Subject: 5-inch freestyle quadcopter

We want our own 5-inch FPV freestyle quadcopter with analog video, sold ready to bind, about 300 a year. Our customers fly among trees and empty buildings and crash most weeks.

The pilot adds a six-cell pack (22.2 V, 225 g, XT60 plug, 20 mm strap) and an action camera of up to 160 g, which has the usual two 3 mm fingers and an M5 hinge bolt. Propellers are 127 mm across, 4 g each, with a 5 mm bore and a 7 mm hub. Each needs 0.1 N m at 30,000 rpm and pulls up to 14.5 N. Fully loaded, total thrust must be at least six times the flying weight. Without propellers, pack and action camera, aim for 395 g. In that state it must fit a case pocket of 240 x 240 x 120 mm.

Pilots swap electronics, so keep the common fits: boards on 30.5 mm square M3 holes, a 19 mm flight camera, a 28 mm square video transmitter (20 mm square M2 holes, 4 W of heat) and an SMA antenna. The flight camera must tilt from level to 40 degrees up. Expect dust, damp grass and air at up to 40 °C, but no rain.

A broken arm must be changed at the field with hand tools and no soldering. Worn motor parts must be sold singly.

It will sell at about 700 euros, so the build should cost near 400. We have mills, lathes, lasers, sheet metal, printers, small moulding presses, an anodising line and a wood shop, with suppliers for castings, extrusions, painting, circuit boards and hardware. Carbon laminate would have to be cut outside too, and we want frame spares from our own shop within a day.

---

**What thrust and crashes ask of the frame**

Four propellers at 14.5 N give 58 N. Each also bends its arm: the motor stands 78.5 mm beyond the plates that clamp the arm, so the root sees 14.5 × 78.5 = 1.14 N m. Without the action camera the aircraft accelerates hardest, and the pack then loads the top plate with about 19 N. I size that plate for 25 N. Crashes are harsher than flight but have no fixed load, so I put soft pieces at the corners, nose and tail and make the arms replaceable.

**Where four 127 mm propellers fit**

The body's width comes from the camera: 19 mm, a millimetre of soft packing each side and two 6 mm cheeks make 33 mm. The propellers turn at cheek height, so their tips must pass outside it. A square layout on a 226 mm diagonal puts the tips 16.4 mm from the centreline, level with the cheeks' outer faces at 16.5 mm, which leaves no clearance. I stretch it sideways on the same diagonal, to 169 mm across and 150 mm fore and aft. The tips now clear the cheeks by 4.5 mm, and front and rear propellers clear each other by 23 mm.

**Arms that come out one at a time**

A one-piece X plate has the fewest joints, but one bent arm scraps it and strips the aircraft. I use four arms clamped between two 2.5 mm plates and locked by a cross-shaped key. Each forked root slides out sideways once three M3 screws are removed.

Carbon laminate would be lighter. It would also be cut outside, which adds cost and breaks the one-day rule for spares. I choose 7075 aluminium, milled in house, and hollow it. An arm is 6 mm thick and 10.5 mm wide, open below, with a 1 mm top skin and diagonal braces 0.8 mm thick. I estimate 53 N/mm at the motor, so full thrust lifts it 14.5 / 53 = 0.27 mm. The first resonance is estimated at 170 Hz, or 10,200 rpm. Without the action camera the aircraft hovers there, at 30,000 × √(6.8 / 58) = 10,300 rpm, so the arm's stiffness must change before release. Both estimates need testing.

The middle plate is 6061, because its press nuts need metal that flows. It also takes the transmitter's heat.

**Height of the electronics bay**

The speed controller and flight controller sit one above the other on 25 mm screws, held in silicone dampers so that frame vibration reaches the gyro less. The screws end 21.5 mm above the middle plate. Posts of 20 mm would drive them into the top plate; 23 mm posts leave 1.5 mm.

**Motors without gears**

A geared motor could be smaller, but it adds teeth to strip at every propeller strike. A direct outrunner wound for 1,800 rpm per volt gives 60 / (2π × 1,800) = 5.3 mN m per ampere, so 0.1 N m takes 19 A. It needs 30,000 / 1,800 + 19 × 0.06 = 17.8 V, and the pack gives 22.2 V. At 35 A the constant gives 0.185 N m; saturation may take some of that.

The stator is 23 mm across and 6.5 mm high, with a 0.2 mm air gap. Two 684 bearings sit 6.6 mm apart between centres. The propeller's middle is 9.3 mm above the upper one, so a side knock loads that bearing 2.4 times over: (9.3 + 6.6) / 6.6. That is the price of a low motor, and it stays open: the knock must be compared with the bearing's static rating, and the spacing widened if it fails. One end screw releases the rotor, so worn bearings can be replaced alone. Shaft, bell, steel ring and magnets are pressed or bonded together and balanced, so they are replaced as one rotor. Wound stators, magnets and bearings are bought.

**Camera cage and soft pieces**

Two milled cheeks tie the three plates together at the nose and guard the camera. The camera pivots between TPU inserts, whose squeeze holds its angle. On each side a stop screw in an arc slot limits it to 10 degrees down and 45 up.

Feet, chin bumper, action camera mount, antenna holder, tail sides and tail tray are also TPU. Each aircraft has twelve TPU pieces, 3,600 a year. Printing needs no tools, but it ties up a printer for each piece and leaves layers that can part in a crash. I mould them in nine tools, with parting faces placed to suit each shape. Metal spacers carry the clamping load of the foot, chin and camera mount screws, so the soft material cannot creep and loosen them. The four tail screws still clamp TPU alone; they need spacers too, which aren't in the model yet.

**Choices made for the price**

A wire cover could be a tenth mould. Instead, 1,200 covers a year are sawn from 62 m of extruded polycarbonate channel. Battery pads are laser cut from rubber sheet and need no tool. Plates, arms and key are milled from flat stock, and posts and motor parts are turned.

**Power, heat and wiring**

Four motors at 19 A draw 4 × 19 × 17.8 / 22.2 = 61 A from the pack, while the XT60 plug is rated at 60 A. Full steady power therefore runs the plug just over its rating, so it must be kept short, and higher peaks shorter still. I set the flight controller to cut the draw to 60 A after a burst, whose safe length needs a test. There is no fuse or switch; the plug isolates the aircraft.

The speed controller has no heat sink. I estimate 90 °C at 61 A in the slipstream with 45 °C air. In still air it would overheat, so full power is for flight only. The throttle wires carry its temperature back to the flight controller, which near the heat limit cuts all four motors back alike, at some cost in thrust; one motor weakened alone would tip the aircraft.

Three wires run from each motor along its arm under the cover, climb at the root and loop round a stack screw to their pads. The battery leads rise through the top plate. A 1,000 µF capacitor lies in the nose on soft leads, so the stack still floats. The transmitter's coaxial tail runs aft to the antenna, and the receiver hangs under the tail tray.

**Building it and changing an arm**

Press nuts and stack screws go into the middle plate first, then key, arms, bottom plate and posts. Motors and feet follow, then transmitter, boards and wiring. The camera cage slides in from the front and the tail drops over the rear posts. The top plate closes it all.

To change an arm, take out the two outer motor screws, drop the foot, take out the two short ones, peel off the wire cover and lift the motor aside on its wires. Then remove three frame screws and slide the arm out. The boards stay in place.

**Check against the brief**

- Bare mass, 395 g: missed. The estimate is 453 g, mostly because the frame is aluminium. Carbon arms, top and bottom plates, sent out, would win back only part of the 58 g, as the hollowed arms are already near carbon's mass and the middle plate must stay metal. How much must be worked out: would you trade one-day frame spares for it and accept the rest?
- Thrust at least six times flying weight: met on estimated mass. 453 + 225 + 160 + 16 = 854 g, or 8.4 N, and 58 / 8.4 = 6.9. To be confirmed by weighing.
- Case pocket: met at 209 x 213 x 105 mm, over feet and antenna.
- 0.1 N m at 30,000 rpm: met by calculation for one motor. Missed as a lasting load on all four, which puts 61 A through a 60 A plug. Will 60 A do, or should aircraft and packs get a bigger plug? Heating and bearing life are to be tested.
- 14.5 N per propeller: to be tested. Arm deflection is estimated at 0.27 mm, and the thrust also passes through the small O-ring between the end washer and the lower bearing.
- Camera tilt, level to 40 degrees: met for travel, with stops at 10 down and 45 up; the inserts' lasting grip is to be tested.
- Propeller, board, camera, transmitter, antenna and plug fits: met, with 8.2 mm of 5 mm shaft above the hub for a 7 mm nut, M3 at 30.5 mm, a 19 mm camera, a 28 mm transmitter on M2 at 20 mm, 1/4-36 SMA and XT60.
- Pack and strap: met. The strap slots are 38 mm long.
- 160 g action camera: the hinge fits. Clamped through TPU alone, the mount's four screws would loosen as it creeps, so 2 mm metal spacers carry their load, as in the feet. The screw heads overlap the TPU by only 0.6 mm all round, and the hinge holds by bolt friction on soft prongs, so both grips are to be tested.
- Arm change without soldering: met; the time is to be tested.
- Single motor spares: partly missed. Bearings and end hardware come singly, but the rotor is one balanced unit and the stator is bonded to its base. Would you accept these two units as the smallest spares?
- Frame spares from our own shop: met for arms, plates, key, cheeks and posts, which are machined and anodised in house. The one-day time is to be tested.
- Crashes most weeks: not shown. An arm is estimated to bend for good at 330 N at the motor; crash loads on arms, cheeks and motors must be worked out, then tested.
- 40 °C air and 4 W transmitter: to be tested.
- Dust and damp grass: to be tested. The bearings have shields, not seals, and the lowest frame screw heads are only 0.35 mm off the floor. The boards have no coating in the model; one has to be chosen.
- Build cost near 400 euros: not costed, and must be before moulds are ordered. The sawn covers, laser-cut pads, flat-stock frame and bought stators serve it; nine moulds work against it.

The 60 A limit and the heat cut-back are loaded into each flight controller's software at the bench. No aircraft should be sold until both, and the camera mount on its spacers, are tested.

design.py (build123d, millimetres) builds the pieces and their assembly, and ends with product, the parts list, where each made piece names the folder of its shop programs. Its other words: bodies: what moves as one, the first standing still; joins: how the copies of a body hold; joints: a tree, each at 0 in the pose drawn; holds_by: the pair that keeps a setting, or hand, or load; stops: copies that meet at the end of a range; cables: drawn only; order: each copy with the way it comes from, and how far; show: about six seconds of the product at work; in_place: wound, tied or threaded where it sits; carries: the load of its use; yearly: how many are made in a year; spec: the ratings, loads, sizes and flows of such a product; drives: what moves each axis; tools: tool points with their payload; balances: it walks, flies, swims or balances. Part 1 of 2:

FILE: design.py
"""5-inch FPV freestyle quadcopter, as it leaves the bench: no propellers, battery or action camera.

x is the aircraft's left, y is aft, z is up.
"""
import math

from build123d import *


# ---- Layout and levels
MOTOR_X, MOTOR_Y = 84.5, 75
REACH = math.hypot(MOTOR_X, MOTOR_Y)
SWEEP = math.degrees(math.atan2(MOTOR_Y, MOTOR_X))
CORNERS = [(-1, 1), (-1, -1), (1, -1), (1, 1)]  # rear right, front right, front left, rear left
FOOT_T, ARM_T, PLATE_T, TOP_T, POST_H = 5.5, 6, 2.5, 2, 23
Z_ARM = FOOT_T
Z_BOTTOM = Z_ARM - PLATE_T
Z_MOTOR = Z_ARM + ARM_T
Z_DECK = Z_MOTOR + PLATE_T
Z_TOP = Z_DECK + POST_H
Z_ROOF = Z_TOP + TOP_T

# ---- Holes
M2, M2_CLEAR = 2, 2.4
M3, M3_CORE, M3_CLEAR, M3_LOOSE, M3_HEAD_ROOM = 3, 2.5, 3.2, 3.5, 6.2
SUNK_D, SUNK_H = 5.5, 1.65  # ISO 14581 M3 head
PRESS_NUT_HOLE = 4.2
WASHER_D, WASHER_T = 8, 1
BLEND = 0.6  # on the edges of soft pieces
SQUEEZE = 0.2  # what soft pieces are drawn into the posts, windows and screw heads that hold them
SPACER_D = 4.5  # standard M3 spacer; it carries a screw's load through a soft piece

# ---- Screw places in the frame
POST_X, POST_Y = 13.5, 26.5
TAIL_X, TAIL_Y = 10.5, 79.5
ROOT_SCREW = (9, 7.5)
SEAM_SCREW_X = 18.5
NOSE_SCREW_Y = -62.5
MOUNT_SCREW_Y = (-36.7, -53.5)
STACK = 30.5  # standard 30.5 x 30.5 stack

# ---- Arm: rows are (along, across, corner radius), the tip's from the motor axis; the shoulder's are (x, y, corner radius)
ARM_W, ARM_NECK, WAIST_X, WAIST_R = 10.5, 38, 24.5, 32
SEAM, KEY_W, KEY_REACH, KEY_HOLE, KEY_HOLE_AT = 0.1, 5, 9, 3, 5.5
ARM_TIP = [(-16, ARM_W / 2, 14), (-9.5, 10.3, 1.5), (10, 10.5, 1.5), (11.8, 8.6, 1), (11.8, 5.8, 1.3), (18.6, 5.8, 0.8), (22, 0, 0.8)]
ARM_SHOULDER = [(19.5, 30.5, 3), (9.5, 30.5, 3), (9.5, 22.5, 3)]  # rows are (x, y, corner radius)
TIP_HEX_AT, TIP_HEX, TIP_HEX_R = 15, 5.8, 1.3
MOTOR_CIRCLE, SHAFT_RELIEF = 16, 7  # standard 16 x 16 motor face, measured through its centre
DAMPER_ROOM = 7.2
# The aluminium arms and plates are hollowed where they are hidden, to come near a carbon frame's mass
SKIN, POCKET_R, ARM_BEVEL, MOTOR_FLOOR, BRACE_T = 1, 1.5, 0.4, 1.8, 0.8
ARM_ZIGZAG = [(46, -2.1), (46, 2.1), (58, 3.1), (67, -3.7), (77, 4.3), (88, -4.65), (99.6, 4.65), (99.6, -4.65)]  # the middle of the braces that stiffen the channel against twist
MOTOR_POCKET = [(-13, 5.4, POCKET_R), (-9, 9.3, POCKET_R), (9.3, 9.4, POCKET_R), (10.6, 8, POCKET_R)]
ROOT_POCKETS = [[(12.4, 3.2), (23, 3.2), (23.3, 7.5), (21, 10.4), (12.4, 10.4)], [(16.8, 20.3), (21.5, 20.3), (22.5, 28.5), (16.8, 29)]]  # rows are (x, y)

# ---- Plates: rows are (x, y, corner radius) of the left half, nose first
CLAMP_REACH = 34.5
BOTTOM_NOSE = [(16, -66.5, 2), (17.5, -58, 5), (19, -38, 5), (19.5, -30.5, 2)]
BOTTOM_TAIL = [(19.5, 30.5, 3), (9, 30.5, 3), (5, 26, 3)]
STACK_WINDOW = [(10.5, 12.5, 2), (10.5, 21, 2)]
NOSE_POCKETS = [[(8, -23, 2), (8, -29.5, 2), (5.5, -31, 2), (5.5, -38, 2), (3, -40, 2)], [(9.5, -55.5, 2), (9.5, -64.5, 2)]]
WAIST_POCKET = [(19, 5, 2), (23, 5, 2), (27, 18, 2), (18.5, 28, 2)]
CENTRE_POCKET = [(4.5, -11, 2), (4.5, -3, 3), (14, -3, 2), (14, 3, 2), (4.5, 3, 3), (4.5, 11, 2)]  # between the root screws, in both lower plates
BOTTOM_WINDOWS = [[(7, -32.5, 1.5), (13, -33.5, 1.5), (13, -40.5, 1.5), (7, -37.5, 1.5)], [(3.5, -42, 1.5), (10.5, -46, 1.5), (10.5, -54, 1.5), (3.5, -54, 1.5)]]
MIDDLE_NOSE = [(7, -24, 2), (9.5, -30.5, 2), (19.5, -30.5, 2)]
MIDDLE_TAIL = [(18, 32.5, 3), (18, 60, 3), (15, 65, 3), (15, 85, 4.5), (6, 85, 3), (3, 80, 2)]
MIDDLE_WINDOW = [(7.5, 32, 1.5), (14, 32, 1.5), (14, 38.5, 1.5), (7.5, 38.5, 1.5)]
BAY_WINDOWS = [[(5.5, 24.5, 2), (5.5, 38.5, 2)], [(7, 42, 2), (7, 47, 2), (12.5, 47, 2), (12.5, 61, 2), (7, 61, 2), (7, 66, 2)]]  # the second lets air to the transmitter
TAIL_HEX_Y, TAIL_HEX, CENTRE_HEX = 73, 6, 9
DAMPER_HOLE = 4.6
TOP_EDGE = [(5, -52.5, 2), (8, -59, 1.5), (17, -59, 1.5), (18, -31, 3), (18, -17, 2), (13, -13, 2), (13, 14, 2), (18, 18, 2), (18, 41, 2), (15, 46, 2), (16.5, 52, 3),
            (16.5, 60, 3), (14.3, 66, 3), (15.3, 84, 4), (8, 85.5, 4), (2.5, 77, 1.5)]
TOP_WINDOWS = [[(3.7, 42.5, 1.3), (8.5, 44, 1.3), (11.3, 57.5, 1.3), (7, 62, 2), (7, 72.5, 1.3), (3.7, 72.5, 1.3)],
               [(3, 27.5, 1.3), (6.5, 27.5, 1.3), (13, 34, 1.3), (13, 39.5, 1.3), (9.5, 39.5, 1.3), (3, 32.5, 1.3)]]
STRAP_SLOT_X, STRAP_SLOT_Y, STRAP_SLOT = 4.3, 3, (38, 3)
LEAD_WINDOW = [(4, -31.5, 1.5), (8.8, -30, 2), (8.8, -21.8, 2), (4, -19.5, 1.5)]
MOUNT_WINDOW = [(6, -35, 2), (6, -50, 2)]
SPARE_HOLE, SPARE_D = (11.5, 19.5), 2.2
PAD_T, PAD_NOTCH, TREAD_PITCH, TREAD_W, TREAD_DEEP = 1.5, 6.5, 2.5, 0.3, 0.3
PAD = [(7, -16, 1), (12, -21, 1), (17, -21, 1), (17, -17.5, 1), (12.3, -13.5, 1), (12.3, 14.5, 1), (17, 18.5, 1), (17, 41, 1), (14.3, 46, 1), (15.6, 52, 1), (15.6, 60, 1),
       (13.5, 64, 1), (10.5, 63, 1), (12.2, 58, 1), (9.5, 42, 1), (13.5, 40.5, 1), (13.5, 33.5, 1), (7, 27, 1)]

# ---- Cage: rows are (y, z, corner radius)
CHEEK_IN, CHEEK_T, CHEEK_CHAMFER = 10.5, 6, 0.6
CHEEK = [(-20.5, Z_TOP, 0.8), (-27, 27.5, 4), (-27.5, 24, 4), (-25.3, 21, 4), (-21, Z_DECK, 0.8), (-29.5, Z_DECK, 0.8), (-32, 22.5, 3), (-36, 24.3, 3), (-48.5, 19, 3),
         (-56, Z_ARM, 1), (-72, Z_ARM, 2), (-81.8, 22.2, 3.5), (-73, 37.6, 2), (-59.3, Z_ROOF, 0), (-59.3, Z_TOP, 0)]
CHEEK_HEX = [(-51, 22.5, 2.5), (-58.3, 34.6, 2.5), (-70.3, 33.7, 2.5), (-77.5, 22.2, 2.5), (-69.5, 9, 2.5), (-59.3, 9, 2.5)]
CHEEK_TRIANGLE = [(-24.5, 34, 1.3), (-52.1, 34, 1.3), (-47, 24.3, 1.3)]
CHEEK_TAP, CHEEK_DRILL = 4.8, 5.6
RELIEF_D, RELIEF_AT = 2.6, (CHEEK[-1][0] + 1.1, Z_TOP + 0.65)  # lets the top plate into its step
CAMERA_Y, CAMERA_Z, CAMERA_W = -65, 22.5, 19  # standard 19 mm micro camera
CAMERA_DROOP, CAMERA_DOWN, CAMERA_UP = 8, 10, 45
CAMERA_FRONT, CAMERA_BACK, LENS_D, LENS_REACH = 3, 8, 14, 13.5
STOP_R, STOP_PLAY, STOP_OUT, CAMERA_TAP = 4.5, 0.25, 1.6, 4
INSERT_FACE, INSERT_SEAT, INSERT_SEAT_D, INSERT_LIP = 11.8, 11.3, 4.6, 1.4
INSERT_RIM = 1.2  # closes the spigot along the window's front
INSERT_FRONT = [(-45, 40, 0), (-66, 40, 0), (-73, 21.5, 1.5), (-62.5, 4, 0), (-45, 4, 0)]
CHIN_OUT, CHIN_IN, CHIN_WEB_Y, CHIN_SEAT = 17.6, 9.5, -70, 1.8
CHIN = [(-57, Z_BOTTOM, 0), (-57, 2, 0.5), (-59, 0, 1), (-74, 0, 2), (-79, 7.5, 1), (-75.3, 10.7, 0.6), (-72.2, Z_ARM - 0.1, 2), (-66.7, Z_ARM - 0.1, 0), (-66.7, Z_BOTTOM, 0)]

# ---- Action camera mount: standard three-prong face, gaps 3.2, bore 5.2
HINGE_Y, HINGE_Z, PRONG_R, PRONG_T, PRONG_GAP, PRONG_OUT, HINGE_BORE = -36.7, 53, 8, 3, 3.2, 8.7, 5.2
MOUNT_T, MOUNT_SEAT, MOUNT_RISE, MOUNT_BLEND, PRONG_ROUND = 2.8, 2.2, 3.2, 4, 0.8
HEEL_LOW, HEEL_LEAN = Z_ROOF + MOUNT_T - 1, 5  # the wall under the prongs leans with the mould's shut-off
NUT_SEAT, NUT_POCKET = 1.5, 8.3  # the bolt fills the nut's hexagon, which stands out for a spanner
MOUNT_BASE = [(4.7, -53, 0), (6, -58.8, 0.8), (11.5, -58.8, 2), (17.8, -56, 2), (17.8, -30.5, 1.5), (14, -30.5, 2), (9, -32.5, 3)]
MOUNT_CORE, MOUNT_CORE_W = [(-50, 0, 0), (-47.5, 6, 1), (-42, 3.3, 2), (-35.5, 3.3, 1), (-35.3, 0, 0)], 11  # rows are (y, height, corner radius)

# ---- Foot and wire cover: rows of three are (along, across, corner radius) from the motor axis, pairs end in the height
FOOT_TOP = [(-10, 6.8, 1), (-7.5, 8.5, 1), (10, 10.4, 1.5), (12.6, 8.2, 1.5), (19.9, 8.2, 2), (24.6, 0, 2)]
FOOT_SOLE = [(-9.6, 6.4, 1), (-7.5, 8.1, 1), (9, 9.8, 1.5), (12.2, 7, 1.5), (19.3, 7.3, 2), (23.6, 0, 2)]
FOOT_RAMP = [(-11, 1.3), (1, 0), (12, 0), (26, 3.4)]
FOOT_HEEL = [(-12, 2.6, 0), (-2.6, 2.6, 3), (-2.6, 7, 2), (1, 12, 0), (-12, 12, 0)]
FOOT_SEAT, FOOT_PLAY, FOOT_WALL_FROM = 2.5, 0.25, 12.6
FOOT_BOSS = 7
COVER_FROM, COVER_L = 39.5, 51.5
COVER = [(5.1, 0), (5.1, 1.6), (3.6, 3.4), (-3.6, 3.4), (-5.1, 1.6), (-5.1, 0), (-3.9, 0), (-3.9, 1.4), (-3.1, 2.4), (3.1, 2.4), (3.9, 1.4), (3.9, 0)]
SLEEVE_FROM, SLEEVE_L = -21.8, 9.5

# ---- Tail: rows are (y, z, corner radius), the tray's and panel's in their own tilted planes; the panel edge's are (x, y, corner radius)
POST_D, POST_TAP, POST_CHAMFER, SLEEVE_D, Z_SPLIT = 5, 8, 0.2, 9, 25
SLEEVE_BORE = POST_D - SQUEEZE
TRAY_W, SIDE_T, TRAY_Y, TRAY_Z, TRAY_SLOPE, TRAY_PITCH = 20, 2.5, 95, 21.5, 28, 18
TAIL_SIDE = [(82, Z_DECK, 0), (86, Z_DECK, 0), (89.5, 7, 1), (111.5, 7.5, 2), (116.2, 14.7, 2), (115, 18.2, 1), (94.5, 28.7, 1), (90, Z_SPLIT, 1), (82, Z_SPLIT, 0)]
TAIL_BOSS = [(86.6, 13, 0.5), (89.6, 7.2, 1), (98.5, 7.2, 0.5), (95.5, 13, 1)]
TAIL_EYE, TAIL_EYE_D, TIE_SLOT = (101, 12), 4.5, (91.8, 10)
TRAY_UNDER, TRAY_SLOT_AT, TRAY_SLOT = 2, 7.5, (3, 8)
TRAY = [(-3.7, -3.8, 3), (3.8, -3.8, 3), (3.8, TRAY_UNDER, 0), (14.2, TRAY_UNDER, 0), (14.2, -3.8, 3), (22.3, -3.8, 3), (22.3, 7.5, 0.8), (20, 7.5, 0.5), (20, 3.8, 0), (-1.3, 3.8, 0),
        (-1.3, 5.4, 0.5), (-3.7, 5.4, 0.5)]
HOLDER_WING = [(82, Z_SPLIT, 0), (89.3, Z_SPLIT, 1), (91.5, 28, 1), (89, 32, 1), (82, 35.5, 0)]
ANTENNA_Y, ANTENNA_Z, ANTENNA_LEAN, ANTENNA_TURN = 91, 40.7, 18, 45
SMA_D, SMA_PITCH, SMA_HOLE, SMA_HEX = 6.35, 25.4 / 36, 6.7, 8  # standard SMA, 1/4-36
PANEL_LOW, PANEL_HIGH, LOCK_WASHER_T, JACK_END, JACK_TIP = -12, -9.5, 0.5, -18, -0.5
SOCKET_ROOM = 6.3  # an 8 mm socket passes between the panel nut and its guard
PANEL = [(-8, PANEL_HIGH, 0), (SOCKET_ROOM, PANEL_HIGH, 0), (SOCKET_ROOM, -6.5, 0.5), (7.7, -6.5, 0.5), (7.7, -10, 0), (5.5, -12.6, 0), (5.5, -14.2, 0.5), (-5.5, -14.2, 0.5), (-8, PANEL_LOW, 0)]
PANEL_EDGE = [(8, -8, 0), (8, 4.5, 2), (5, 8, 0)]
HEAD_LOW, HEAD_H, HEAD_W, STEM_D = 51.5, 13.5, 17.5, 4

# ---- Motor, 2306.5: heights from the arm's top face
BASE_D, BASE_T, BASE_ARM_W, BASE_HUB = 22, 3.2, 6, 14
TUBE_D, TUBE_TOP, TUBE_SHOULDER, TUBE_LAND = 11, 13.2, 12.6, 7.8
BEARING_BORE, BEARING_D, BEARING_W, BEARING_LOW = 4, 9, 4, 2.6  # 684 bearings
STATOR_D, STATOR_LOW, STATOR_H, SLOTS, TOOTH_W, YOKE_D, SHOE_T, COIL_OVER = 23, 5.7, 6.5, 12, 2, 13.6, 0.9, 1.4
POLES, AIR_GAP, MAGNET_H, MAGNET_TOP, MAGNET_SPAN, GLUE, PUTTY_H = 14, 0.2, 7.5, 12.8, 18.5, 0.03, 3
RING_D, RING_BORE, RING_LOW, RING_TOP, PRESS = 27.4, 25, 5, 12, 0.03  # the ring's wall carries half a magnet's flux at about 1.7 T
COMB_D, NOTCH_IN, NOTCH_OUT, NOTCH_W, NOTCH_R = 24, 8.5, 13.6, 4.2, 1.3  # the bell's notches space the magnets and stop their ends
BELL_D, BELL_LOW, BELL_CEILING, BELL_TOP, BELL_CHAMFER = 29, 4.6, 14.2, 16.4, 0.7
SEAT_D, SEAT_TOP = 9, 17
SPOKES, SPOKE_AT, SPOKE_HEX, SPOKE_WEB, VENT_IN, VENT_OUT, VENT_R, VENT_LOW = 6, 8.8, 5.2, 1, 5.2, 12.7, 0.78, 13.9
SHAFT_D, SHAFT_TOP, THREAD_FROM, CENTRE_D = 5, 32.2, 21, 1.6  # standard 5 mm propeller shaft, M5
SHAFT_END, COLLAR_D, COLLAR_LAND, COLLAR_LOW, END_SCREW, END_CORE, END_TAP, END_DRILL = 2, 6.6, 5.4, 13.5, 2.5, 2.05, 5.4, 18
END_WASHER_D, END_WASHER_BORE, END_WASHER_T, ORING_CORD = 5.6, 2.7, 0.6, 0.8
PROP_NUT_Z, NYLON_TOP, LEAD_IN = 25.5, 6.6, 0.3

# ---- Electronics
ESC_T, FC_T, BOARD_HOLE, GROMMET_D, DAMPER_D, DAMPER_LIP = 2, 1.6, 4, 6, 6.6, 1
Z_ESC, Z_FC, GROMMET_SPLIT, GROMMET_TOP = 18.2, 27.8, 22, 30.6
ESC_EDGE = [(9.2, -25.5, 1.5), (9.2, -19.8, 1), (20, -19.8, 4), (20, -14.6, 0.5), (22, -14, 0.5), (22, 14, 0.5), (20, 14.6, 0.5), (20, 19.8, 4)]
FC_W, FC_R = 39.5, 4
PHASE_X, PHASE_PITCH, PHASE_HOLE = 20.2, 4.7, 1.5
BATTERY_PAD, BATTERY_HOLE = (5.8, -22), 3.2
CAP_PAD, CAP_HOLE, CAP_LEAD, CAP_LEG, CAP_PITCH = (1.6, -23.3), 1, 0.8, 1.5, 5
CAP_D, CAP_L, CAP_Y, CAP_Z, CAP_SLOPE = 10, 20, -31, 14.5, 11
BED_Y, BED_W, BED_L, BED_H = -45, 6, 10, 3.5
PLUG_AT, PLUG_WAY, PLUG_ROLL = (2.2, -4, 67.8), (-5.5, 24, 4.8), 37
PLUG_W, PLUG_T, PLUG_L, PLUG_COVER, PLUG_PITCH, LEAD_D = 15.6, 8.1, 16, 9.5, 7.2, 4.3  # standard XT60
PLUG_RIDGE, PLUG_GRIPS = 1.5, (3, 4.8, 6.6)
VTX_Y, VTX_W, VTX_H, VTX_HOLES, VTX_STEP, VTX_SEAT = 54, 28, 5.5, 20, 4.6, 2.5  # standard 20 x 20 face
VTX_SEAM, VTX_BUTTON = 0.7, -5
RECEIVER_W, RECEIVER_H = 10, 3
LOOM_Y, FC_PLUG_X = 19.8, 4.2
PACK_VOLTS, MOTOR_KV, MOTOR_OHMS, MOTOR_RPM, RATED_AMPS = 22.2, 1800, 0.06, 30000, 19  # six cells; rpm a volt, winding, speed under a propeller, steady current

UP = (Align.CENTER, Align.CENTER, Align.MIN)
DOWN = (Align.CENTER, Align.CENTER, Align.MAX)


def turned(u, v, angle):
    a = math.radians(angle)
    return u * math.cos(a) - v * math.sin(a), u * math.sin(a) + v * math.cos(a)


def both_sides(half):
    """A left half's rows, followed by the right half's."""
    return [*half, *[(-x, y, r) for x, y, r in reversed(half)]]


def both_edges(half, shift=0):
    """The rows of one edge of an arm or foot out to its point, and back along the other."""
    return [(u + shift, -v, r) for u, v, r in half[:-1]] + [(u + shift, v, r) for u, v, r in reversed(half)]


def both_walls(half, shift=0):
    """The rows of one wall of a pocket in an arm, and back along the other."""
    return [(u + shift, -v, r) for u, v, r in half] + [(u + shift, v, r) for u, v, r in reversed(half)]


def four(x, y):
    return [(sx * x, sy * y) for sx, sy in CORNERS]


def hexagon(flats, radius, at=(0, 0), angle=0):
    return [(at[0] + dx, at[1] + dy, radius) for dx, dy in (turned(flats / math.sqrt(3), 0, angle + 60 * k) for k in range(6))]


def profile(rows, plane=Plane.XY):
    """A flat outline through rows of (u, v, corner radius)."""
    if sum(a[0] * b[1] - a[1] * b[0] for a, b in zip(rows, [*rows[1:], rows[0]])) < 0:
        rows = rows[::-1]
    with BuildSketch() as outline:
        Polygon(*[row[:2] for row in rows], align=None)
        for u, v, radius in (row for row in rows if len(row) > 2 and row[2]):
            fillet(outline.vertices().sort_by_distance((u, v, 0))[0], radius)
    return plane * outline.sketch


def lathe(rows):
    """The half section of a round piece, through rows of (diameter, z)."""
    return profile([(d / 2, z) for d, z in rows], Plane.XZ)


def paired(rows):
    return [profile(rows), profile([(-x, y, r) for x, y, r in rows])]


# ======== Frame
def arm_outline():
    side, end = KEY_W / 2 + 2 * SEAM, KEY_REACH + 2 * SEAM
    near, far = (STACK - DAMPER_ROOM) / 2, (STACK + DAMPER_ROOM) / 2
    fork = [(STACK / 2, far, 0), (STACK / 2, near, 0), (SEAM, near, 0.5)]
    root = [*ARM_SHOULDER, *fork, (SEAM, end, 0.5), (side, end, 1.4), (side, side, 1.6), (end, side, 1.4), (end, SEAM, 0.5), (WAIST_X, SEAM, 0)]
    waist_u = (WAIST_X - ARM_W / 2 * math.sin(math.radians(SWEEP))) / math.cos(math.radians(SWEEP))
    return profile([(waist_u, -ARM_W / 2, WAIST_R - 1), *both_edges(ARM_TIP, REACH), (ARM_NECK, ARM_W / 2, 4), *[(*turned(x, y, -SWEEP), r) for x, y, r in root]])


def make_arm():
    """Lies along x from the frame's centre, a braced channel that is open below. With three screws out it slides sideways off the key and its stack damper."""
    with BuildPart() as arm:
        extrude(arm_outline(), ARM_T)
        extrude(profile(hexagon(TIP_HEX, TIP_HEX_R, (REACH + TIP_HEX_AT, 0))), ARM_T, mode=Mode.SUBTRACT)
        chamfer(arm.edges().group_by(Axis.Z)[-1], ARM_BEVEL)
        for rows in [ARM_ZIGZAG[:4], *[ARM_ZIGZAG[k:k + 3] for k in range(2, len(ARM_ZIGZAG) - 2)]]:
            with BuildSketch() as bay:
                add(profile(rows))
                offset(amount=-BRACE_T / 2, kind=Kind.INTERSECTION)
                fillet(bay.vertices(), POCKET_R)
            extrude(amount=ARM_T - SKIN, mode=Mode.SUBTRACT)
        for rows in ROOT_POCKETS:
            extrude(profile([(*turned(x, y, -SWEEP), POCKET_R) for x, y in rows]), ARM_T - SKIN, mode=Mode.SUBTRACT)
        extrude(profile(both_walls(MOTOR_POCKET, REACH)), ARM_T - MOTOR_FLOOR, mode=Mode.SUBTRACT)
        with Locations((REACH, 0)):
            Hole(SHAFT_RELIEF / 2)
            with PolarLocations(MOTOR_CIRCLE / 2, 4, 45):
                Hole(M3_CLEAR / 2)
        with Locations(*[turned(x, y, -SWEEP) for x, y in (ROOT_SCREW, (POST_X, POST_Y), (SEAM_SCREW_X, 0))]):
            Hole(M3_CLEAR / 2)
        with Locations(turned(STACK / 2, STACK / 2, -SWEEP)):
            Hole(DAMPER_ROOM / 2)
    return arm.part


def make_mirrored_arm():
    with BuildPart() as arm:
        add(mirror(make_arm(), Plane.XZ, mode=Mode.PRIVATE))
    return arm.part


def make_centre_key():
    """Locks the four arm roots to each other"""
    leg = [(KEY_REACH, -KEY_W / 2, 1.5), (KEY_REACH, KEY_W / 2, 1.5), (KEY_W / 2, KEY_W / 2, 1.5)]
    with BuildPart() as key:
        extrude(profile([(*turned(x, y, 90 * k), r) for k in range(4) for x, y, r in leg]), ARM_T)
        Hole(KEY_HOLE / 2)
        with PolarLocations(KEY_HOLE_AT, 4):
            Hole(KEY_HOLE / 2)
    return key.part


def clamp_edge():
    """The lower plates' left edge over both arm roots, front to rear; the waist is cut from it."""
    inner, outer = turned(CLAMP_REACH, 6, SWEEP), turned(CLAMP_REACH, -8, SWEEP)
    return [(inner[0], -inner[1], 2), (outer[0], -outer[1], 0), (*outer, 0), (*inner, 2)]


def stack_windows():
    return [profile(both_sides([(x, end * y, r) for x, y, r in STACK_WINDOW])) for end in (-1, 1)]


def make_bottom_plate():
    with BuildPart() as plate:
        extrude(profile(both_sides([*BOTTOM_NOSE, *clamp_edge(), *BOTTOM_TAIL])), PLATE_T)
        with Locations((WAIST_X + WAIST_R, 0), (-WAIST_X - WAIST_R, 0)):
            Hole(WAIST_R)
        for rows in BOTTOM_WINDOWS:
            for window in paired(rows):
                extrude(window, PLATE_T, mode=Mode.SUBTRACT)
        for window in stack_windows():
            extrude(window, PLATE_T, mode=Mode.SUBTRACT)
        for rows in [both_sides(CENTRE_POCKET), *map(both_sides, NOSE_POCKETS), *[[(sx * x, sy * y, r) for x, y, r in WAIST_POCKET] for sx, sy in CORNERS]]:
            extrude(profile(rows), PLATE_T - SKIN, mode=Mode.SUBTRACT)
        with Locations(*four(POST_X, POST_Y), *PRESS_NUTS, *CHIN_SCREWS):
            Hole(M3_CLEAR / 2)
        with Locations(*four(STACK / 2, STACK / 2)):
            Hole(PRESS_NUT_HOLE / 2)  # a key reaches the stack screws here
    return plate.part


def make_middle_plate():
    """It is the transmitter's heat sink too."""
    with BuildPart() as plate:
        extrude(profile(both_sides([*MIDDLE_NOSE, *clamp_edge(), *MIDDLE_TAIL])), PLATE_T)
        with Locations((WAIST_X + WAIST_R, 0), (-WAIST_X - WAIST_R, 0)):
            Hole(WAIST_R)
        for window in [*paired(MIDDLE_WINDOW), profile(hexagon(TAIL_HEX, 1.5, (0, TAIL_HEX_Y))), profile(hexagon(CENTRE_HEX, 1.5))]:
            extrude(window, PLATE_T, mode=Mode.SUBTRACT)
        for window in [*stack_windows(), *[profile(both_sides(rows)) for rows in BAY_WINDOWS]]:
            extrude(window, PLATE_T, mode=Mode.SUBTRACT)
        extrude(profile(both_sides(CENTRE_POCKET), Plane.XY.offset(SKIN)), PLATE_T - SKIN, mode=Mode.SUBTRACT)
        with Locations(*four(POST_X, POST_Y), (TAIL_X, TAIL_Y), (-TAIL_X, TAIL_Y)):
            Hole(M3_CLEAR / 2)
        with Locations(*PRESS_NUTS):
            Hole(PRESS_NUT_HOLE / 2)
        with Locations(*four(STACK / 2, STACK / 2)):
            Hole(DAMPER_HOLE / 2)
        with Locations(*VTX_SCREWS):
            Hole(M2 / 2)
    return plate.part


def make_top_plate():
    with BuildPart() as plate:
        extrude(profile(both_sides(TOP_EDGE)), TOP_T)
        for window in [*paired(TOP_WINDOWS[0]), *paired(TOP_WINDOWS[1]), profile(both_sides(LEAD_WINDOW)), profile(both_sides(MOUNT_WINDOW))]:
            extrude(window, TOP_T, mode=Mode.SUBTRACT)
        with BuildSketch():
            with Locations((STRAP_SLOT_X, STRAP_SLOT_Y), (-STRAP_SLOT_X, STRAP_SLOT_Y)):
                SlotOverall(*STRAP_SLOT, rotation=90)
        extrude(amount=TOP_T, mode=Mode.SUBTRACT)
        with Locations(*[(x, y, TOP_T) for x, y in TOP_SCREWS]):
            CounterSinkHole(M3_CLEAR / 2, SUNK_D / 2, counter_sink_angle=90)
        with Locations(*MOUNT_SCREWS):
            Hole(M3_LOOSE / 2)
        with Locations(SPARE_HOLE, (-SPARE_HOLE[0], SPARE_HOLE[1])):
            Hole(SPARE_D / 2)
    return plate.part


def pad_outline():
    """The notch leaves the top plate's screw free."""
    with BuildSketch() as outline:
        add(profile(PAD))
        with Locations((POST_X + PAD_NOTCH / 2, POST_Y)):
            SlotCenterToCenter(PAD_NOTCH, PAD_NOTCH, mode=Mode.SUBTRACT)
    return outline.sketch


def tread_lines():
    """The diamond tread's lines, as (middle, angle)."""
    first, last = min(y for _, y, _ in PAD) - TREAD_PITCH, max(y for _, y, _ in PAD) + TREAD_PITCH
    return [((POST_X, first + TREAD_PITCH * k), angle) for angle in (-45, 45) for k in range(round((last - first) / TREAD_PITCH) + 1)]


def make_battery_pad():
    with BuildPart() as pad:
        extrude(pad_outline(), PAD_T)
        with BuildSketch(Plane.XY.offset(PAD_T)):
            with Locations(*[Location(middle, angle) for middle, angle in tread_lines()]):
                Rectangle(2 * POST_X, TREAD_W)
        extrude(amount=-TREAD_DEEP, mode=Mode.SUBTRACT)
    return pad.part


def make_right_battery_pad():
    with BuildPart() as pad:
        add(mirror(make_battery_pad(), Plane.YZ, mode=Mode.PRIVATE))
    return pad.part


def make_post(length=POST_H):
    with BuildPart() as post:
        Cylinder(POST_D / 2, length, align=UP)
        chamfer(post.edges().filter_by(GeomType.CIRCLE), POST_CHAMFER)
        Hole(M3_CORE / 2)
        with Locations((0, 0, POST_TAP / 2), (0, 0, length - POST_TAP / 2)):
            Cylinder(M3 / 2, POST_TAP, mode=Mode.SUBTRACT)
    return post.part


def make_cross_post():
    return make_post(TRAY_W)


# ======== Cage
def make_left_cheek():
    with BuildPart() as cheek:
        side = Plane.YZ.offset(CHEEK_IN)
        extrude(profile(CHEEK, side), CHEEK_T)
        for window in (CHEEK_HEX, CHEEK_TRIANGLE):
            extrude(profile(window, side), CHEEK_T, mode=Mode.SUBTRACT)
        chamfer(cheek.faces().sort_by(Axis.X)[-1].edges(), CHEEK_CHAMFER)
        with Locations(Plane((POST_X, *RELIEF_AT), z_dir=(1, 0, 0))):
            Hole(RELIEF_D / 2)
        for y, z, way, depth in CHEEK_HOLES:
            with Locations(Plane((POST_X, y, z), z_dir=(0, 0, way))):
                Cylinder(M3 / 2, depth or CHEEK_TAP, align=UP, mode=Mode.SUBTRACT)
                Cylinder(M3_CORE / 2, depth or CHEEK_DRILL, align=UP, mode=Mode.SUBTRACT)
    return cheek.part


def make_right_cheek():
    with BuildPart() as cheek:
        add(mirror(make_left_cheek(), Plane.YZ, mode=Mode.PRIVATE))
    return cheek.part


def make_left_insert():
    """A lip squeezed between camera and cheek, and a spigot pressed into all six sides of the window; the arc slot's ends meet the camera's stop screw."""
    window, cut, play = profile(CHEEK_HEX), profile(INSERT_FRONT), math.degrees(STOP_PLAY / STOP_R)
    with BuildSketch() as opening:
        add(window)
        offset(amount=-INSERT_RIM)
        add(cut, mode=Mode.SUBTRACT)
    with BuildPart() as insert:
        with BuildSketch(Plane.YZ.offset(CHEEK_IN)):
            add(window)
            offset(amount=SQUEEZE)
        extrude(amount=INSERT_FACE - CHEEK_IN)
        chamfer(insert.edges().group_by(Axis.X)[-1], LEAD_IN)
        extrude(Plane.YZ * opening.sketch, INSERT_FACE, mode=Mode.SUBTRACT)
        with BuildSketch(Plane.YZ.offset(CHEEK_IN)):
            add(window)
            offset(amount=INSERT_LIP)
            add(cut, mode=Mode.INTERSECT)
        extrude(amount=(CAMERA_W - SQUEEZE) / 2 - CHEEK_IN)
        with Locations(Plane((INSERT_SEAT, CAMERA_Y, CAMERA_Z), z_dir=(1, 0, 0))):
            Cylinder(INSERT_SEAT_D / 2, INSERT_FACE - INSERT_SEAT, align=UP, mode=Mode.SUBTRACT)
        with BuildSketch(Plane.YZ):
            with Locations((CAMERA_Y, CAMERA_Z)):
                Circle(M2 / 2 + 0.1)
            with Locations((CAMERA_Y + STOP_R, CAMERA_Z - 1)):
                Circle(M2 / 2)
            with BuildLine(mode=Mode.PRIVATE) as sweep_line:
                CenterArc((CAMERA_Y, CAMERA_Z), STOP_R, 90 - CAMERA_UP + play, CAMERA_UP + CAMERA_DOWN - 2 * play)
            SlotArc(sweep_line.wires()[0], M2 + 2 * STOP_PLAY)
        extrude(amount=INSERT_FACE, mode=Mode.SUBTRACT)
    return insert.part


def make_right_insert():
    with BuildPart() as insert:
        add(mirror(make_left_insert(), Plane.YZ, mode=Mode.PRIVATE))
    return insert.part


def make_chin_bumper():
    gap = both_sides([(CHIN_IN, -82, 0), (CHIN_IN, CHIN_WEB_Y - 3, 1), (CHIN_IN - 3, CHIN_WEB_Y, 1)])
    with BuildPart() as chin:
        extrude(profile(CHIN, Plane.YZ), CHIN_OUT, both=True)
        fillet([edge for edge in chin.edges() if abs(edge.center().X) > CHIN_OUT - 0.1], 0.4)
        extrude(profile(gap), 12, mode=Mode.SUBTRACT)
        with Locations(*[Plane((x, y, 0), z_dir=(0, 0, -1)) for x, y in CHIN_SCREWS]):
            CounterBoreHole(SPACER_D / 2, M3_HEAD_ROOM / 2, CHIN_SEAT)
    return chin.part


def heel_at(z):
    """The (y, z) of the leaning wall under the prongs."""
    return MOUNT_BASE[-1][1] + (z - HEEL_LOW) * math.tan(math.radians(HEEL_LEAN)), z


def make_action_mount():
    deck, crown = Z_ROOF + MOUNT_T, HINGE_Z + PRONG_R
    toe = MOUNT_BASE[1][1]
    plan = profile(both_sides(MOUNT_BASE))
    flank = both_sides([(MOUNT_BASE[3][0], Z_ROOF, 0), (MOUNT_BASE[3][0], deck - BLEND, 0), (PRONG_OUT, deck + MOUNT_RISE, MOUNT_BLEND), (PRONG_OUT, crown, 0)])
    with BuildPart() as base:
        extrude(Plane.XY.offset(Z_ROOF) * plan, MOUNT_T)
        fillet(base.edges().group_by(Axis.Z)[-1], BLEND)
    with BuildPart() as blend:
        with BuildSketch(Plane.XY.offset(Z_ROOF)):
            add(plan)
            offset(amount=-BLEND)
        extrude(amount=HINGE_Z - Z_ROOF)
        extrude(profile(flank, Plane.XZ), -toe, mode=Mode.INTERSECT)
        extrude(profile([(toe, deck - 1), (toe + 11, deck + 10), (0, deck + 10), (0, deck - 1)], Plane.YZ), 2 * POST_X, both=True, mode=Mode.INTERSECT)
    with BuildPart() as mount:
        with BuildSketch(Plane.YZ):
            with Locations((HINGE_Y, HINGE_Z)):
                Circle(PRONG_R)
            shoulder = turned(PRONG_R, 0, 135)
            Polygon((HINGE_Y + shoulder[0], HINGE_Z + shoulder[1]), (toe, deck + 0.6), (toe, HEEL_LOW), heel_at(HEEL_LOW), heel_at(HINGE_Z), align=None)
        extrude(amount=PRONG_OUT, both=True)
        fillet([edge for edge in mount.edges() if abs(edge.center().X) > PRONG_OUT - 0.1 and edge.center().Z > deck + MOUNT_RISE + 1], PRONG_ROUND)
        add([base.part, blend.part])
        extrude(profile([(y, Z_ROOF + z, r) for y, z, r in MOUNT_CORE], Plane.YZ), MOUNT_CORE_W / 2, both=True, mode=Mode.SUBTRACT)
        inner = PRONG_T / 2 + PRONG_GAP
        extrude(profile([(-53, Z_ROOF), (-53, deck), (-48, 52), (-62, 52), (-62, Z_ROOF)], Plane.YZ), inner, both=True, mode=Mode.SUBTRACT)
        floor = HINGE_Z - PRONG_R - 0.3
        for x in (-inner, PRONG_T / 2):
            extrude(profile([(-26, floor, 0), (HINGE_Y - 5, floor, 6), (-49, 50, 0), (-49, crown + 1, 0), (-26, crown + 1, 0)], Plane.YZ.offset(x)), PRONG_GAP, mode=Mode.SUBTRACT)
        with Locations(Plane((PRONG_OUT, HINGE_Y, HINGE_Z), z_dir=(1, 0, 0))):
            CounterSinkHole(HINGE_BORE / 2, 5.6, counter_sink_angle=90)
        extrude(profile(hexagon(NUT_POCKET, 0, (HINGE_Y, HINGE_Z)), Plane.YZ.offset(-PRONG_OUT)), NUT_SEAT, mode=Mode.SUBTRACT)
        with Locations(*at(MOUNT_SCREWS, HINGE_Z)):
            CounterBoreHole(SPACER_D / 2, M3_HEAD_ROOM / 2, HINGE_Z - Z_ROOF - MOUNT_SEAT)
    return mount.part


# ======== Arm fittings
def make_foot():
    """Lies under the motor pad, wraps the arm's nose and fills its hexagonal window. The outer motor screws hold it; a key reaches the inner ones through its heel."""
    with BuildPart() as foot:
        loft([profile(both_edges(FOOT_SOLE)), profile(both_edges(FOOT_TOP), Plane.XY.offset(FOOT_T))], ruled=True)
        outside, nose = profile(both_edges(FOOT_TOP)), profile(both_edges([(11, ARM_TIP[-2][1] + FOOT_PLAY, 0), *[(u + FOOT_PLAY, v + FOOT_PLAY * bool(v), r) for u, v, r in ARM_TIP[-2:]]]))
        plug = profile(hexagon(TIP_HEX - 2 * FOOT_PLAY, TIP_HEX_R, (TIP_HEX_AT, 0)))
        with BuildSketch(Plane.XY.offset(FOOT_T)):
            add(outside)
            with Locations((FOOT_WALL_FROM, 0)):
                Rectangle(30, 30, align=(Align.MIN, Align.CENTER), mode=Mode.INTERSECT)
            add(nose, mode=Mode.SUBTRACT)
            add(plug)
        extrude(amount=ARM_T)
        rim = outside.faces()[0].outer_wire().moved(Location((0, 0, FOOT_T + ARM_T)))
        fillet([edge for edge in foot.edges().group_by(Axis.Z)[-1] if rim.distance_to(edge.center()) < 0.01], BLEND)
        for ramp in (FOOT_RAMP[:2], FOOT_RAMP[2:]):
            extrude(profile([*ramp, (ramp[1][0], -1), (ramp[0][0], -1)], Plane.XZ), 12, both=True, mode=Mode.SUBTRACT)
        Hole(M3_HEAD_ROOM / 2)
        with Locations(*INNER_SCREWS):
            Hole(M3_LOOSE / 2)
        with Locations(*at(OUTER_SCREWS, FOOT_T)):
            Cylinder(FOOT_BOSS / 2, ARM_T - MOTOR_FLOOR, align=UP)
        with Locations(*[Plane((u, v, 0), z_dir=(0, 0, -1)) for u, v in OUTER_SCREWS]):
            CounterBoreHole(SPACER_D / 2, M3_HEAD_ROOM / 2, FOOT_SEAT)
        for s in (-1, 1):
            extrude(profile([(u, s * v, r) for u, v, r in FOOT_HEEL]), FOOT_SEAT, mode=Mode.SUBTRACT)
    return foot.part


def make_wire_cover():
    with BuildPart() as cover:
        extrude(profile(COVER, Plane.YZ), COVER_L)
    return cover.part


# ======== Tail
TRAY_PLANE = Plane((0, TRAY_Y, TRAY_Z), x_dir=(0, *turned(1, 0, -TRAY_SLOPE)), z_dir=(1, 0, 0))
CROSS_POSTS = [(TRAY_Y + dy, TRAY_Z + dz) for dy, dz in ((0, 0), turned(TRAY_PITCH, 0, -TRAY_SLOPE))]
RECEIVER = Plane(TRAY_PLANE.from_local_coords((TRAY_PITCH / 2, TRAY_UNDER, 0)), x_dir=(1, 0, 0), z_dir=-TRAY_PLANE.y_dir)
ANTENNA = Location((0, ANTENNA_Y, ANTENNA_Z), (-ANTENNA_LEAN, 0, 0))


def make_left_tail_side():
    with BuildPart() as side:
        wall = Plane.YZ.offset(TRAY_W / 2)
        extrude(profile(TAIL_SIDE, wall), SIDE_T)
        fillet(side.edges().group_by(Axis.X)[-1], BLEND)
        extrude(profile(TAIL_BOSS, wall.offset(SIDE_T)), 1.2)
        with Locations((TAIL_X, TAIL_Y, Z_DECK)):
            Cylinder(SLEEVE_D / 2, Z_SPLIT - Z_DECK, align=UP)
            Hole(SLEEVE_BORE / 2)
        with BuildSketch(wall):
            with Locations(*CROSS_POSTS):
                Circle(M3_LOOSE / 2)
            with Locations(TAIL_EYE):
                Circle(TAIL_EYE_D / 2)
            with Locations(TIE_SLOT):
                SlotOverall(3.6, 1.8)
        extrude(amount=2 * SIDE_T, mode=Mode.SUBTRACT)
    return side.part


def make_right_tail_side():
    with BuildPart() as side:
        add(mirror(make_left_tail_side(), Plane.YZ, mode=Mode.PRIVATE))
    return side.part


def make_tail_tray():
    """An open seat, squeezed between the tail sides. The receiver hangs under it, with its aerial clear of the frame"""
    with BuildPart() as tray:
        extrude(profile(TRAY, TRAY_PLANE), (TRAY_W + SQUEEZE) / 2, both=True)
        with BuildSketch(TRAY_PLANE):
            with Locations((0, 0), (TRAY_PITCH, 0)):
                Circle(SLEEVE_BORE / 2)
        extrude(amount=TRAY_W, both=True, mode=Mode.SUBTRACT)
        with Locations(TRAY_PLANE.location * Location((TRAY_SLOT_AT, 3, 0))):
            Box(TRAY_SLOT[0], 4, TRAY_SLOT[1], mode=Mode.SUBTRACT)  # wire slot
    return tray.part


def make_antenna_holder():
    """The top plate squeezes its sleeves onto those of the tail sides. A hexagonal pocket under the panel keeps the jack from turning"""
    face = Plane(ANTENNA)
    with BuildPart() as panel:
        extrude(profile(PANEL, Plane(face.origin, x_dir=face.y_dir, z_dir=face.x_dir)), TAIL_X, both=True)
        extrude(profile(both_sides(PANEL_EDGE), face), JACK_END, mode=Mode.INTERSECT)
    with BuildPart() as holder:
        with Locations(*at(POSTS[2:], Z_SPLIT)):
            Cylinder(SLEEVE_D / 2, Z_TOP + SQUEEZE - Z_SPLIT, align=UP)
        for x in (7.5, -11.5):
            extrude(profile(HOLDER_WING, Plane.YZ.offset(x)), 4)
        with Locations((0, TAIL_Y - 0.5, 31)):
            Box(2 * TAIL_X, 4, 5, align=UP)  # bridge
        add(panel.part)
        add(jack_room(), mode=Mode.SUBTRACT)
        with Locations(*POSTS[2:]):
            Hole(SLEEVE_BORE / 2)
    return holder.part


def jack_room(reach=PANEL_LOW - JACK_END):
    under = Plane(ANTENNA).offset(PANEL_LOW)
    with BuildPart() as room:
        extrude(profile(hexagon(SMA_HEX - SQUEEZE, 0), under), -reach)
        with BuildSketch(under):
            Circle(SMA_HOLE / 2)
        extrude(amount=PANEL_HIGH - PANEL_LOW)
    return room.part


# ======== Motor
BEARING_HIGH, BEARING_SEAT = TUBE_TOP - BEARING_W, BEARING_D - 0.01
BASE_OUTSIDE = [(BASE_D, 0), (BASE_D, BASE_T), (TUBE_SHOULDER, BASE_T), (TUBE_SHOULDER, STATOR_LOW), (TUBE_D, STATOR_LOW), (TUBE_D, TUBE_TOP - LEAD_IN), (TUBE_D - 2 * LEAD_IN, TUBE_TOP)]
BASE_INSIDE = [(BEARING_D + LEAD_IN, TUBE_TOP), (BEARING_SEAT, TUBE_TOP - LEAD_IN), (BEARING_SEAT, BEARING_HIGH), (TUBE_LAND, BEARING_HIGH), (TUBE_LAND, BEARING_LOW + BEARING_W),
               (BEARING_SEAT, BEARING_LOW + BEARING_W), (BEARING_SEAT, LEAD_IN), (BEARING_D + 2 * LEAD_IN, 0)]
BELL_OUTSIDE = [(BELL_D, BELL_LOW), (BELL_D, BELL_TOP - BELL_CHAMFER), (BELL_D - 2 * BELL_CHAMFER, BELL_TOP), (SEAT_D + 2 * (SEAT_TOP - BELL_TOP), BELL_TOP), (SEAT_D, SEAT_TOP)]
BELL_INSIDE = [(SHAFT_D, SEAT_TOP), (SHAFT_D, BELL_CEILING), (COMB_D, BELL_CEILING), (COMB_D, RING_TOP), (RING_D, RING_TOP), (RING_D, BELL_LOW + LEAD_IN), (RING_D + LEAD_IN, BELL_LOW)]
SHAFT_JOURNAL = [(BEARING_BORE - 2 * LEAD_IN, SHAFT_END), (BEARING_BORE, SHAFT_END + LEAD_IN), (BEARING_BORE, TUBE_TOP), (COLLAR_LAND, TUBE_TOP), (COLLAR_LAND, COLLAR_LOW), (COLLAR_D, COLLAR_LOW)]
SHAFT_STUD = [(COLLAR_D, BELL_CEILING), (SHAFT_D + PRESS, BELL_CEILING), (SHAFT_D + PRESS, SEAT_TOP - LEAD_IN), (SHAFT_D, SEAT_TOP), (SHAFT_D, SHAFT_TOP - 0.5), (SHAFT_D - 1, SHAFT_TOP)]


def base_bay(angle):
    """The opening between two of the base's four lugs."""
    near, far = BASE_HUB / 2, BASE_D / 2 + 3
    spread = BASE_ARM_W / math.sqrt(2)
    return [(*turned(u, v, angle), r) for u, v, r in ((near, spread - near, 1.6), (far, spread - far, 0), (far, far - spread, 0), (near, near - spread, 1.6))]


def make_motor_base():
    with BuildPart() as base:
        revolve(lathe(BASE_OUTSIDE + BASE_INSIDE), Axis.Z)
        for k in range(4):
            extrude(profile(base_bay(90 * k)), BASE_T, mode=Mode.SUBTRACT)
        with PolarLocations(MOTOR_CIRCLE / 2, 4, 45):
            Cylinder(M3 / 2, BASE_T, align=UP, mode=Mode.SUBTRACT)
    return base.part


def bell_vent():
    """The flared slot between two hexagonal spokes."""
    outer = SPOKE_HEX + 2 * SPOKE_WEB
    half = (SPOKE_AT - outer) / 2
    knee = SPOKE_AT * math.cos(math.pi / SPOKES) + outer / math.sqrt(12)
    flare = turned(3.3, 0, 60)
    edge = [(VENT_IN, half, VENT_R), (knee, half, 0.5), (knee + flare[0] + 0.7, half + flare[1] + 0.3, VENT_R), (VENT_OUT, 0, 10)]
    return both_edges(edge)


def magnet_notch(angle=0):
    return profile([(*turned(u, v, angle), NOTCH_R) for u, v, _ in both_walls([(NOTCH_IN, NOTCH_W / 2, 0), (NOTCH_OUT, NOTCH_W / 2, 0)])], Plane.XY.offset(RING_TOP))


def make_motor_bell():
    with BuildPart() as bell:
        revolve(lathe(BELL_OUTSIDE + BELL_INSIDE), Axis.Z)
        for k in range(SPOKES):
            angle = 360 / SPOKES * k
            vent = [(*turned(u, v, angle), r) for u, v, r in bell_vent()]
            for rows in (vent, hexagon(SPOKE_HEX, VENT_R, turned(SPOKE_AT, 0, angle + 180 / SPOKES))):
                extrude(profile(rows, Plane.XY.offset(VENT_LOW)), SEAT_TOP - VENT_LOW, mode=Mode.SUBTRACT)
        for k in range(POLES):
            extrude(magnet_notch(360 / POLES * k), MAGNET_TOP - RING_TOP, mode=Mode.SUBTRACT)
    return bell.part


def make_flux_ring():
    with BuildPart() as ring:
        with Locations((0, 0, RING_LOW)):
            Cylinder(RING_D / 2 - GLUE, RING_TOP - RING_LOW, align=UP)
        chamfer(ring.edges().group_by(Axis.Z)[-1], LEAD_IN)
        Hole(RING_BORE / 2, RING_TOP)
    return ring.part


def make_motor_shaft():
    bore = [(CENTRE_D, SHAFT_TOP), (0, SHAFT_TOP - CENTRE_D / 2), (0, SHAFT_END + END_DRILL), (END_CORE, SHAFT_END + END_DRILL), (END_CORE, SHAFT_END + END_TAP), (END_SCREW, SHAFT_END + END_TAP), (END_SCREW, SHAFT_END)]
    with BuildPart() as shaft:
        revolve(lathe(SHAFT_JOURNAL + SHAFT_STUD + bore), Axis.Z)
    return shaft.part


def make_end_washer():
    return make_washer(END_WASHER_D, END_WASHER_BORE, END_WASHER_T)


# ======== Boards
def make_speed_controller():
    with BuildPart() as board:
        extrude(profile(both_sides(ESC_EDGE)), ESC_T)
        with GridLocations(STACK, STACK, 2, 2):
            Hole(BOARD_HOLE / 2)
        with GridLocations(2 * PHASE_X, PHASE_PITCH, 2, 6):
            Hole(PHASE_HOLE / 2)
        for (x, y), d in ((BATTERY_PAD, BATTERY_HOLE), (CAP_PAD, CAP_HOLE)):
            with Locations((x, y), (-x, y)):
                Hole(d / 2)
    return board.part


def make_flight_controller():
    with BuildPart() as board:
        with BuildSketch():
            RectangleRounded(FC_W, FC_W, FC_R)
        extrude(amount=FC_T)
        with GridLocations(STACK, STACK, 2, 2):
            Hole(BOARD_HOLE / 2)
    return board.part


# ======== Bought parts
def make_round(rows):
    with BuildPart() as part:
        revolve(lathe(rows), Axis.Z)
    return part.part


def make_washer(outside, bore, thick):
    return make_round([(bore, 0), (outside, 0), (outside, thick), (bore, thick)])


def make_screw(d, length, head, key, socket):
    """head: rows of (diameter, z) from the shank outward and up."""
    top = head[-1][1]
    with BuildPart() as screw:
        revolve(lathe([(0, -length), (0.76 * d, -length), (d, 0.12 * d - length), *head, (0, top)]), Axis.Z)
        extrude(profile(hexagon(key, 0), Plane.XY.offset(top - socket)), socket, mode=Mode.SUBTRACT)
    return screw.part


def make_button_screw(length, d=M3, across=5.7, high=1.65, key=2):
    dome = [(across * f, high * h) for f, h in ((1, 0), (1, 0.15), (0.91, 0.4), (0.7, 0.76), (0.44, 1))]
    return make_screw(d, length, [(d, 0), *dome], key, 0.65 * high)


def make_cap_screw(length):
    return make_screw(M2, length, [(M2, 0), (3.8, 0), (3.8, 1.8), (3.5, 2)], 1.5, 1.1)


def make_stop_screw():
    """A grub screw that stands out of the camera's upper hole"""
    return make_screw(M2, 4, [(M2, 0)], 0.9, 1.5)


def make_sunk_screw(d, length, across, key):
    return make_screw(d, length, [(d, (d - across) / 2), (across, 0)], key, 0.36 * d)

def make_nut(d, flats, high, crown=(), flange=()):
    """A hexagon with chamfered corners; crown and flange are rows of (diameter, z) above and below it."""
    corner, low = flats / math.cos(math.pi / 6), flange[-1][1] if flange else 0
    edge = 0.3 * (corner - flats)
    with BuildPart() as nut:
        extrude(profile(hexagon(flats, 0)), high)
        revolve(lathe([(d, 0), (flats, 0), (corner + 0.1, edge), (corner + 0.1, high - edge), (flats - 0.1, high), (d, high)]), Axis.Z, mode=Mode.INTERSECT)
        if flange:
            revolve(lathe([(d, 0), *flange, (d, low)]), Axis.Z)
        if crown:
            revolve(lathe([(d, high), *crown]), Axis.Z)
    return nut.part


def make_prop_nut():
    return make_nut(SHAFT_D, 8, 5, [(7.7, 5), (7.7, 6.3), (7.3, 6.8), (6.6, 7), (6.4, NYLON_TOP), (SHAFT_D, NYLON_TOP)], [(11, 0), (11, 0.8), (7.8, 1.8)])


def make_dome_nut():
    dome = [(7.6 * math.cos(math.radians(a)), 6.2 + 3.8 * math.sin(math.radians(a))) for a in range(0, 90, 10)]
    return make_nut(5, 8, 4, [(7.6, 4), *dome, (0, 10), (0, 6), (5, 6)])


def make_press_nut():
    return make_round([(M3, -0.9), (PRESS_NUT_HOLE, -0.9), (PRESS_NUT_HOLE, 0), (6.3, 0), (6.3, 1.5), (M3, 1.5)])


def make_grommet(outside, neck, below, grip, above):
    bore = M3 + 0.05
    return make_round([(bore, -below), (outside - 0.6, -below), (outside, 0.3 - below), (outside, 0), (neck, 0), (neck, grip), (outside, grip), (outside, grip + above - 0.3), (outside - 0.6, grip + above), (bore, grip + above)])


def make_oring(bore):
    with BuildPart() as ring:
        Torus((bore + ORING_CORD) / 2, ORING_CORD / 2)
    return ring.part


def make_stator_core():
    shoe = STATOR_D / 2 - SHOE_T
    with BuildPart() as core:
        with BuildSketch(Plane.XY.offset(STATOR_LOW)):
            Circle(STATOR_D / 2)
            Circle(shoe, mode=Mode.SUBTRACT)
            with PolarLocations(shoe, SLOTS, 180 / SLOTS):
                Rectangle(3 * SHOE_T, 1.4, mode=Mode.SUBTRACT)
            with PolarLocations((shoe + YOKE_D / 2) / 2, SLOTS):
                Rectangle(shoe - YOKE_D / 2 + 0.6, TOOTH_W)
            Circle(YOKE_D / 2)
            Circle(TUBE_D / 2 + GLUE, mode=Mode.SUBTRACT)
        extrude(amount=STATOR_H)
    return core.part


def make_stator_winding():
    """Twelve coils, linked underneath into three phases."""
    inner, outer, middle = YOKE_D / 2 + 0.2, STATOR_D / 2 - SHOE_T - 0.3, STATOR_LOW + STATOR_H / 2
    with BuildPart() as coil:
        for at, wide in ((inner, 3.4), (outer, 4.6)):
            with BuildSketch(Plane.YZ.offset(at)):
                with Locations((0, middle)):
                    RectangleRounded(wide, STATOR_H + 2 * COIL_OVER, 1.5)
        loft()
        with Locations((0, 0, middle)):
            Box(STATOR_D, TOOTH_W, STATOR_H, mode=Mode.SUBTRACT)
    with BuildPart() as winding:
        with PolarLocations(0, SLOTS):
            add(coil.part)
        revolve(lathe([(14.6, 4.1), (16.6, 4.1), (16.6, 5.2), (14.6, 5.2)]), Axis.Z)
    return winding.part


def ring_sector(bore, high, start, end):
    low, outside = MAGNET_TOP - MAGNET_H, RING_BORE - 2 * GLUE
    with BuildPart() as sector:
        revolve(Rotation(0, 0, start) * lathe([(bore, low), (outside, low), (outside, low + high), (bore, low + high)]), Axis.Z, end - start)
    return sector.part


def make_magnet():
    return ring_sector(STATOR_D + 2 * AIR_GAP, MAGNET_H, -MAGNET_SPAN / 2, MAGNET_SPAN / 2)


def make_putty():
    """Each rotor is spun on a balancer and trimmed to grade G6.3, so its place and amount vary"""
    return ring_sector(COMB_D, PUTTY_H, MAGNET_SPAN / 2, 360 / POLES - MAGNET_SPAN / 2)


def make_lead_sleeve():
    with BuildPart() as sleeve:
        with BuildSketch(Plane.YZ):
            with Locations((0, 1.25)):
                SlotOverall(6.3, 2.5)
                SlotOverall(5.6, 1.8, mode=Mode.SUBTRACT)
        extrude(amount=SLEEVE_L)
    return sleeve.part


CAMERA_SOCKET = (-1.2, CAMERA_BACK - 2.4, CAMERA_W / 2 - 0.8)


def make_camera():
    """Its origin is the pivot; it looks along -y."""
    with BuildPart() as camera:
        with BuildSketch(Plane.XZ.offset(-CAMERA_BACK)):
            RectangleRounded(CAMERA_W, CAMERA_W, 2)
        extrude(amount=CAMERA_BACK + CAMERA_FRONT)
        chamfer(camera.edges().group_by(Axis.Y)[0], 1)
        barrel = [(0, CAMERA_FRONT), (15.5, CAMERA_FRONT), (15, 5), (13.6, 5), (13.6, 6.8), (12, 6.8), (12, 9), (LENS_D, 9.6), (LENS_D, LENS_REACH - 0.5), (LENS_D - 1, LENS_REACH), (9, LENS_REACH), (8, LENS_REACH - 1), (0, LENS_REACH - 1)]
        revolve(profile([(d / 2, -y) for d, y in barrel]), Axis.Y)
        with Locations(CAMERA_SOCKET):
            Box(7.6, 4.8, 3, mode=Mode.SUBTRACT)
        for s in (-1, 1):
            with Locations(*[Plane((s * CAMERA_W / 2, 0, z), z_dir=(s, 0, 0)) for z in (0, STOP_R)]):
                Hole(M2 / 2, CAMERA_TAP)
    return camera.part


def make_lens_glass():
    return make_round([(0, 0), (7.9, 0), (7.9, 0.3), (5.5, 0.7), (2.5, 0.9), (0, 0.95)])


def make_socket(wide, deep, high):
    """A JST SH socket with its plug in it; the wires leave toward +y."""
    with BuildPart() as socket:
        Box(wide, deep, high)
        with Locations((0, deep / 2, 0)):
            Box(wide - 2, 0.8, high - 1.6, mode=Mode.SUBTRACT)
    return socket.part


def make_transmitter():
    with BuildPart() as case:
        with BuildSketch():
            RectangleRounded(VTX_W, VTX_W, 3.5)
        extrude(amount=VTX_H)
        chamfer(case.edges().group_by(Axis.Z)[-1], 0.4)
        with BuildSketch(Plane.XY.offset(VTX_SEAM)):
            Rectangle(VTX_W, VTX_W)
            RectangleRounded(VTX_W - 0.4, VTX_W - 0.4, 3.3, mode=Mode.SUBTRACT)
        extrude(amount=0.2, mode=Mode.SUBTRACT)  # seam of the bottom lid
        with BuildSketch(Plane.XY.offset(VTX_STEP)):
            with GridLocations(VTX_HOLES + 4, VTX_HOLES + 4, 2, 2):
                RectangleRounded(11, 11, 3.5)
        extrude(amount=VTX_H, mode=Mode.SUBTRACT)
        with BuildSketch(Plane.XY.offset(VTX_H - 0.6)):
            with GridLocations(VTX_W - 4, 0, 2, 1):
                SlotOverall(16, 8)
        extrude(amount=1, mode=Mode.SUBTRACT)
        with Locations(*at(four(VTX_HOLES / 2, VTX_HOLES / 2), VTX_H)):
            CounterBoreHole(M2_CLEAR / 2, 2.1, VTX_H - VTX_SEAT)
        with Locations(Plane((-VTX_W / 2, 0, 2.5), z_dir=(-1, 0, 0))):
            Hole(1.2, 3)  # standard MMCX jack
        with Locations(Plane((-VTX_W / 2, VTX_BUTTON, 2.5), z_dir=(-1, 0, 0))):
            Hole(1.2, 1)
            Cylinder(0.6, 1, align=DOWN)  # channel button
        with Locations((VTX_W / 2 - 1.5, 0, 2.5)):
            Box(3, 7, 3, mode=Mode.SUBTRACT)
    return case.part


def make_mmcx_plug():
    """Its nose points along +x, and the cable leaves along +y."""
    with BuildPart() as plug:
        with Locations((-3.3, 0, 0)):
            Box(3.6, 3.6, 3.6)
        chamfer(plug.edges(), 0.3)
        with Locations(Plane.YZ):
            Cylinder(1.2, 2.8, align=UP)
            Cylinder(1.7, 1.6, align=DOWN)
        with Locations(Plane((-3.3, 1.7, 0), z_dir=(0, 1, 0))):
            Cylinder(1.4, 5, align=UP)
    return plug.part


def make_plug_boot():
    return make_round([(2.8, 0), (3.4, 0), (3.4, 5.2), (2.5, 6.5), (2.5, 9), (1.9, 9), (1.9, 5.6), (2.8, 4.6)])


def make_receiver():
    with BuildPart() as receiver:
        Box(RECEIVER_W, RECEIVER_W, RECEIVER_H, align=UP)
        fillet(receiver.edges().filter_by(Axis.Z), 1)
        with Locations((-2.5, 0, RECEIVER_H)):
            Box(3.2, 3.2, 3.5, align=UP)  # ceramic aerial
    return receiver.part


def make_sma_jack():
    with BuildPart() as jack:
        revolve(lathe([(0, JACK_END), (3.4, JACK_END), (3.4, PANEL_LOW - 2), (SMA_D, PANEL_LOW - 2), (SMA_D, JACK_TIP), (0, JACK_TIP)]), Axis.Z)
        extrude(profile(hexagon(SMA_HEX, 0), Plane.XY.offset(PANEL_LOW - 2)), 2)
    return jack.part
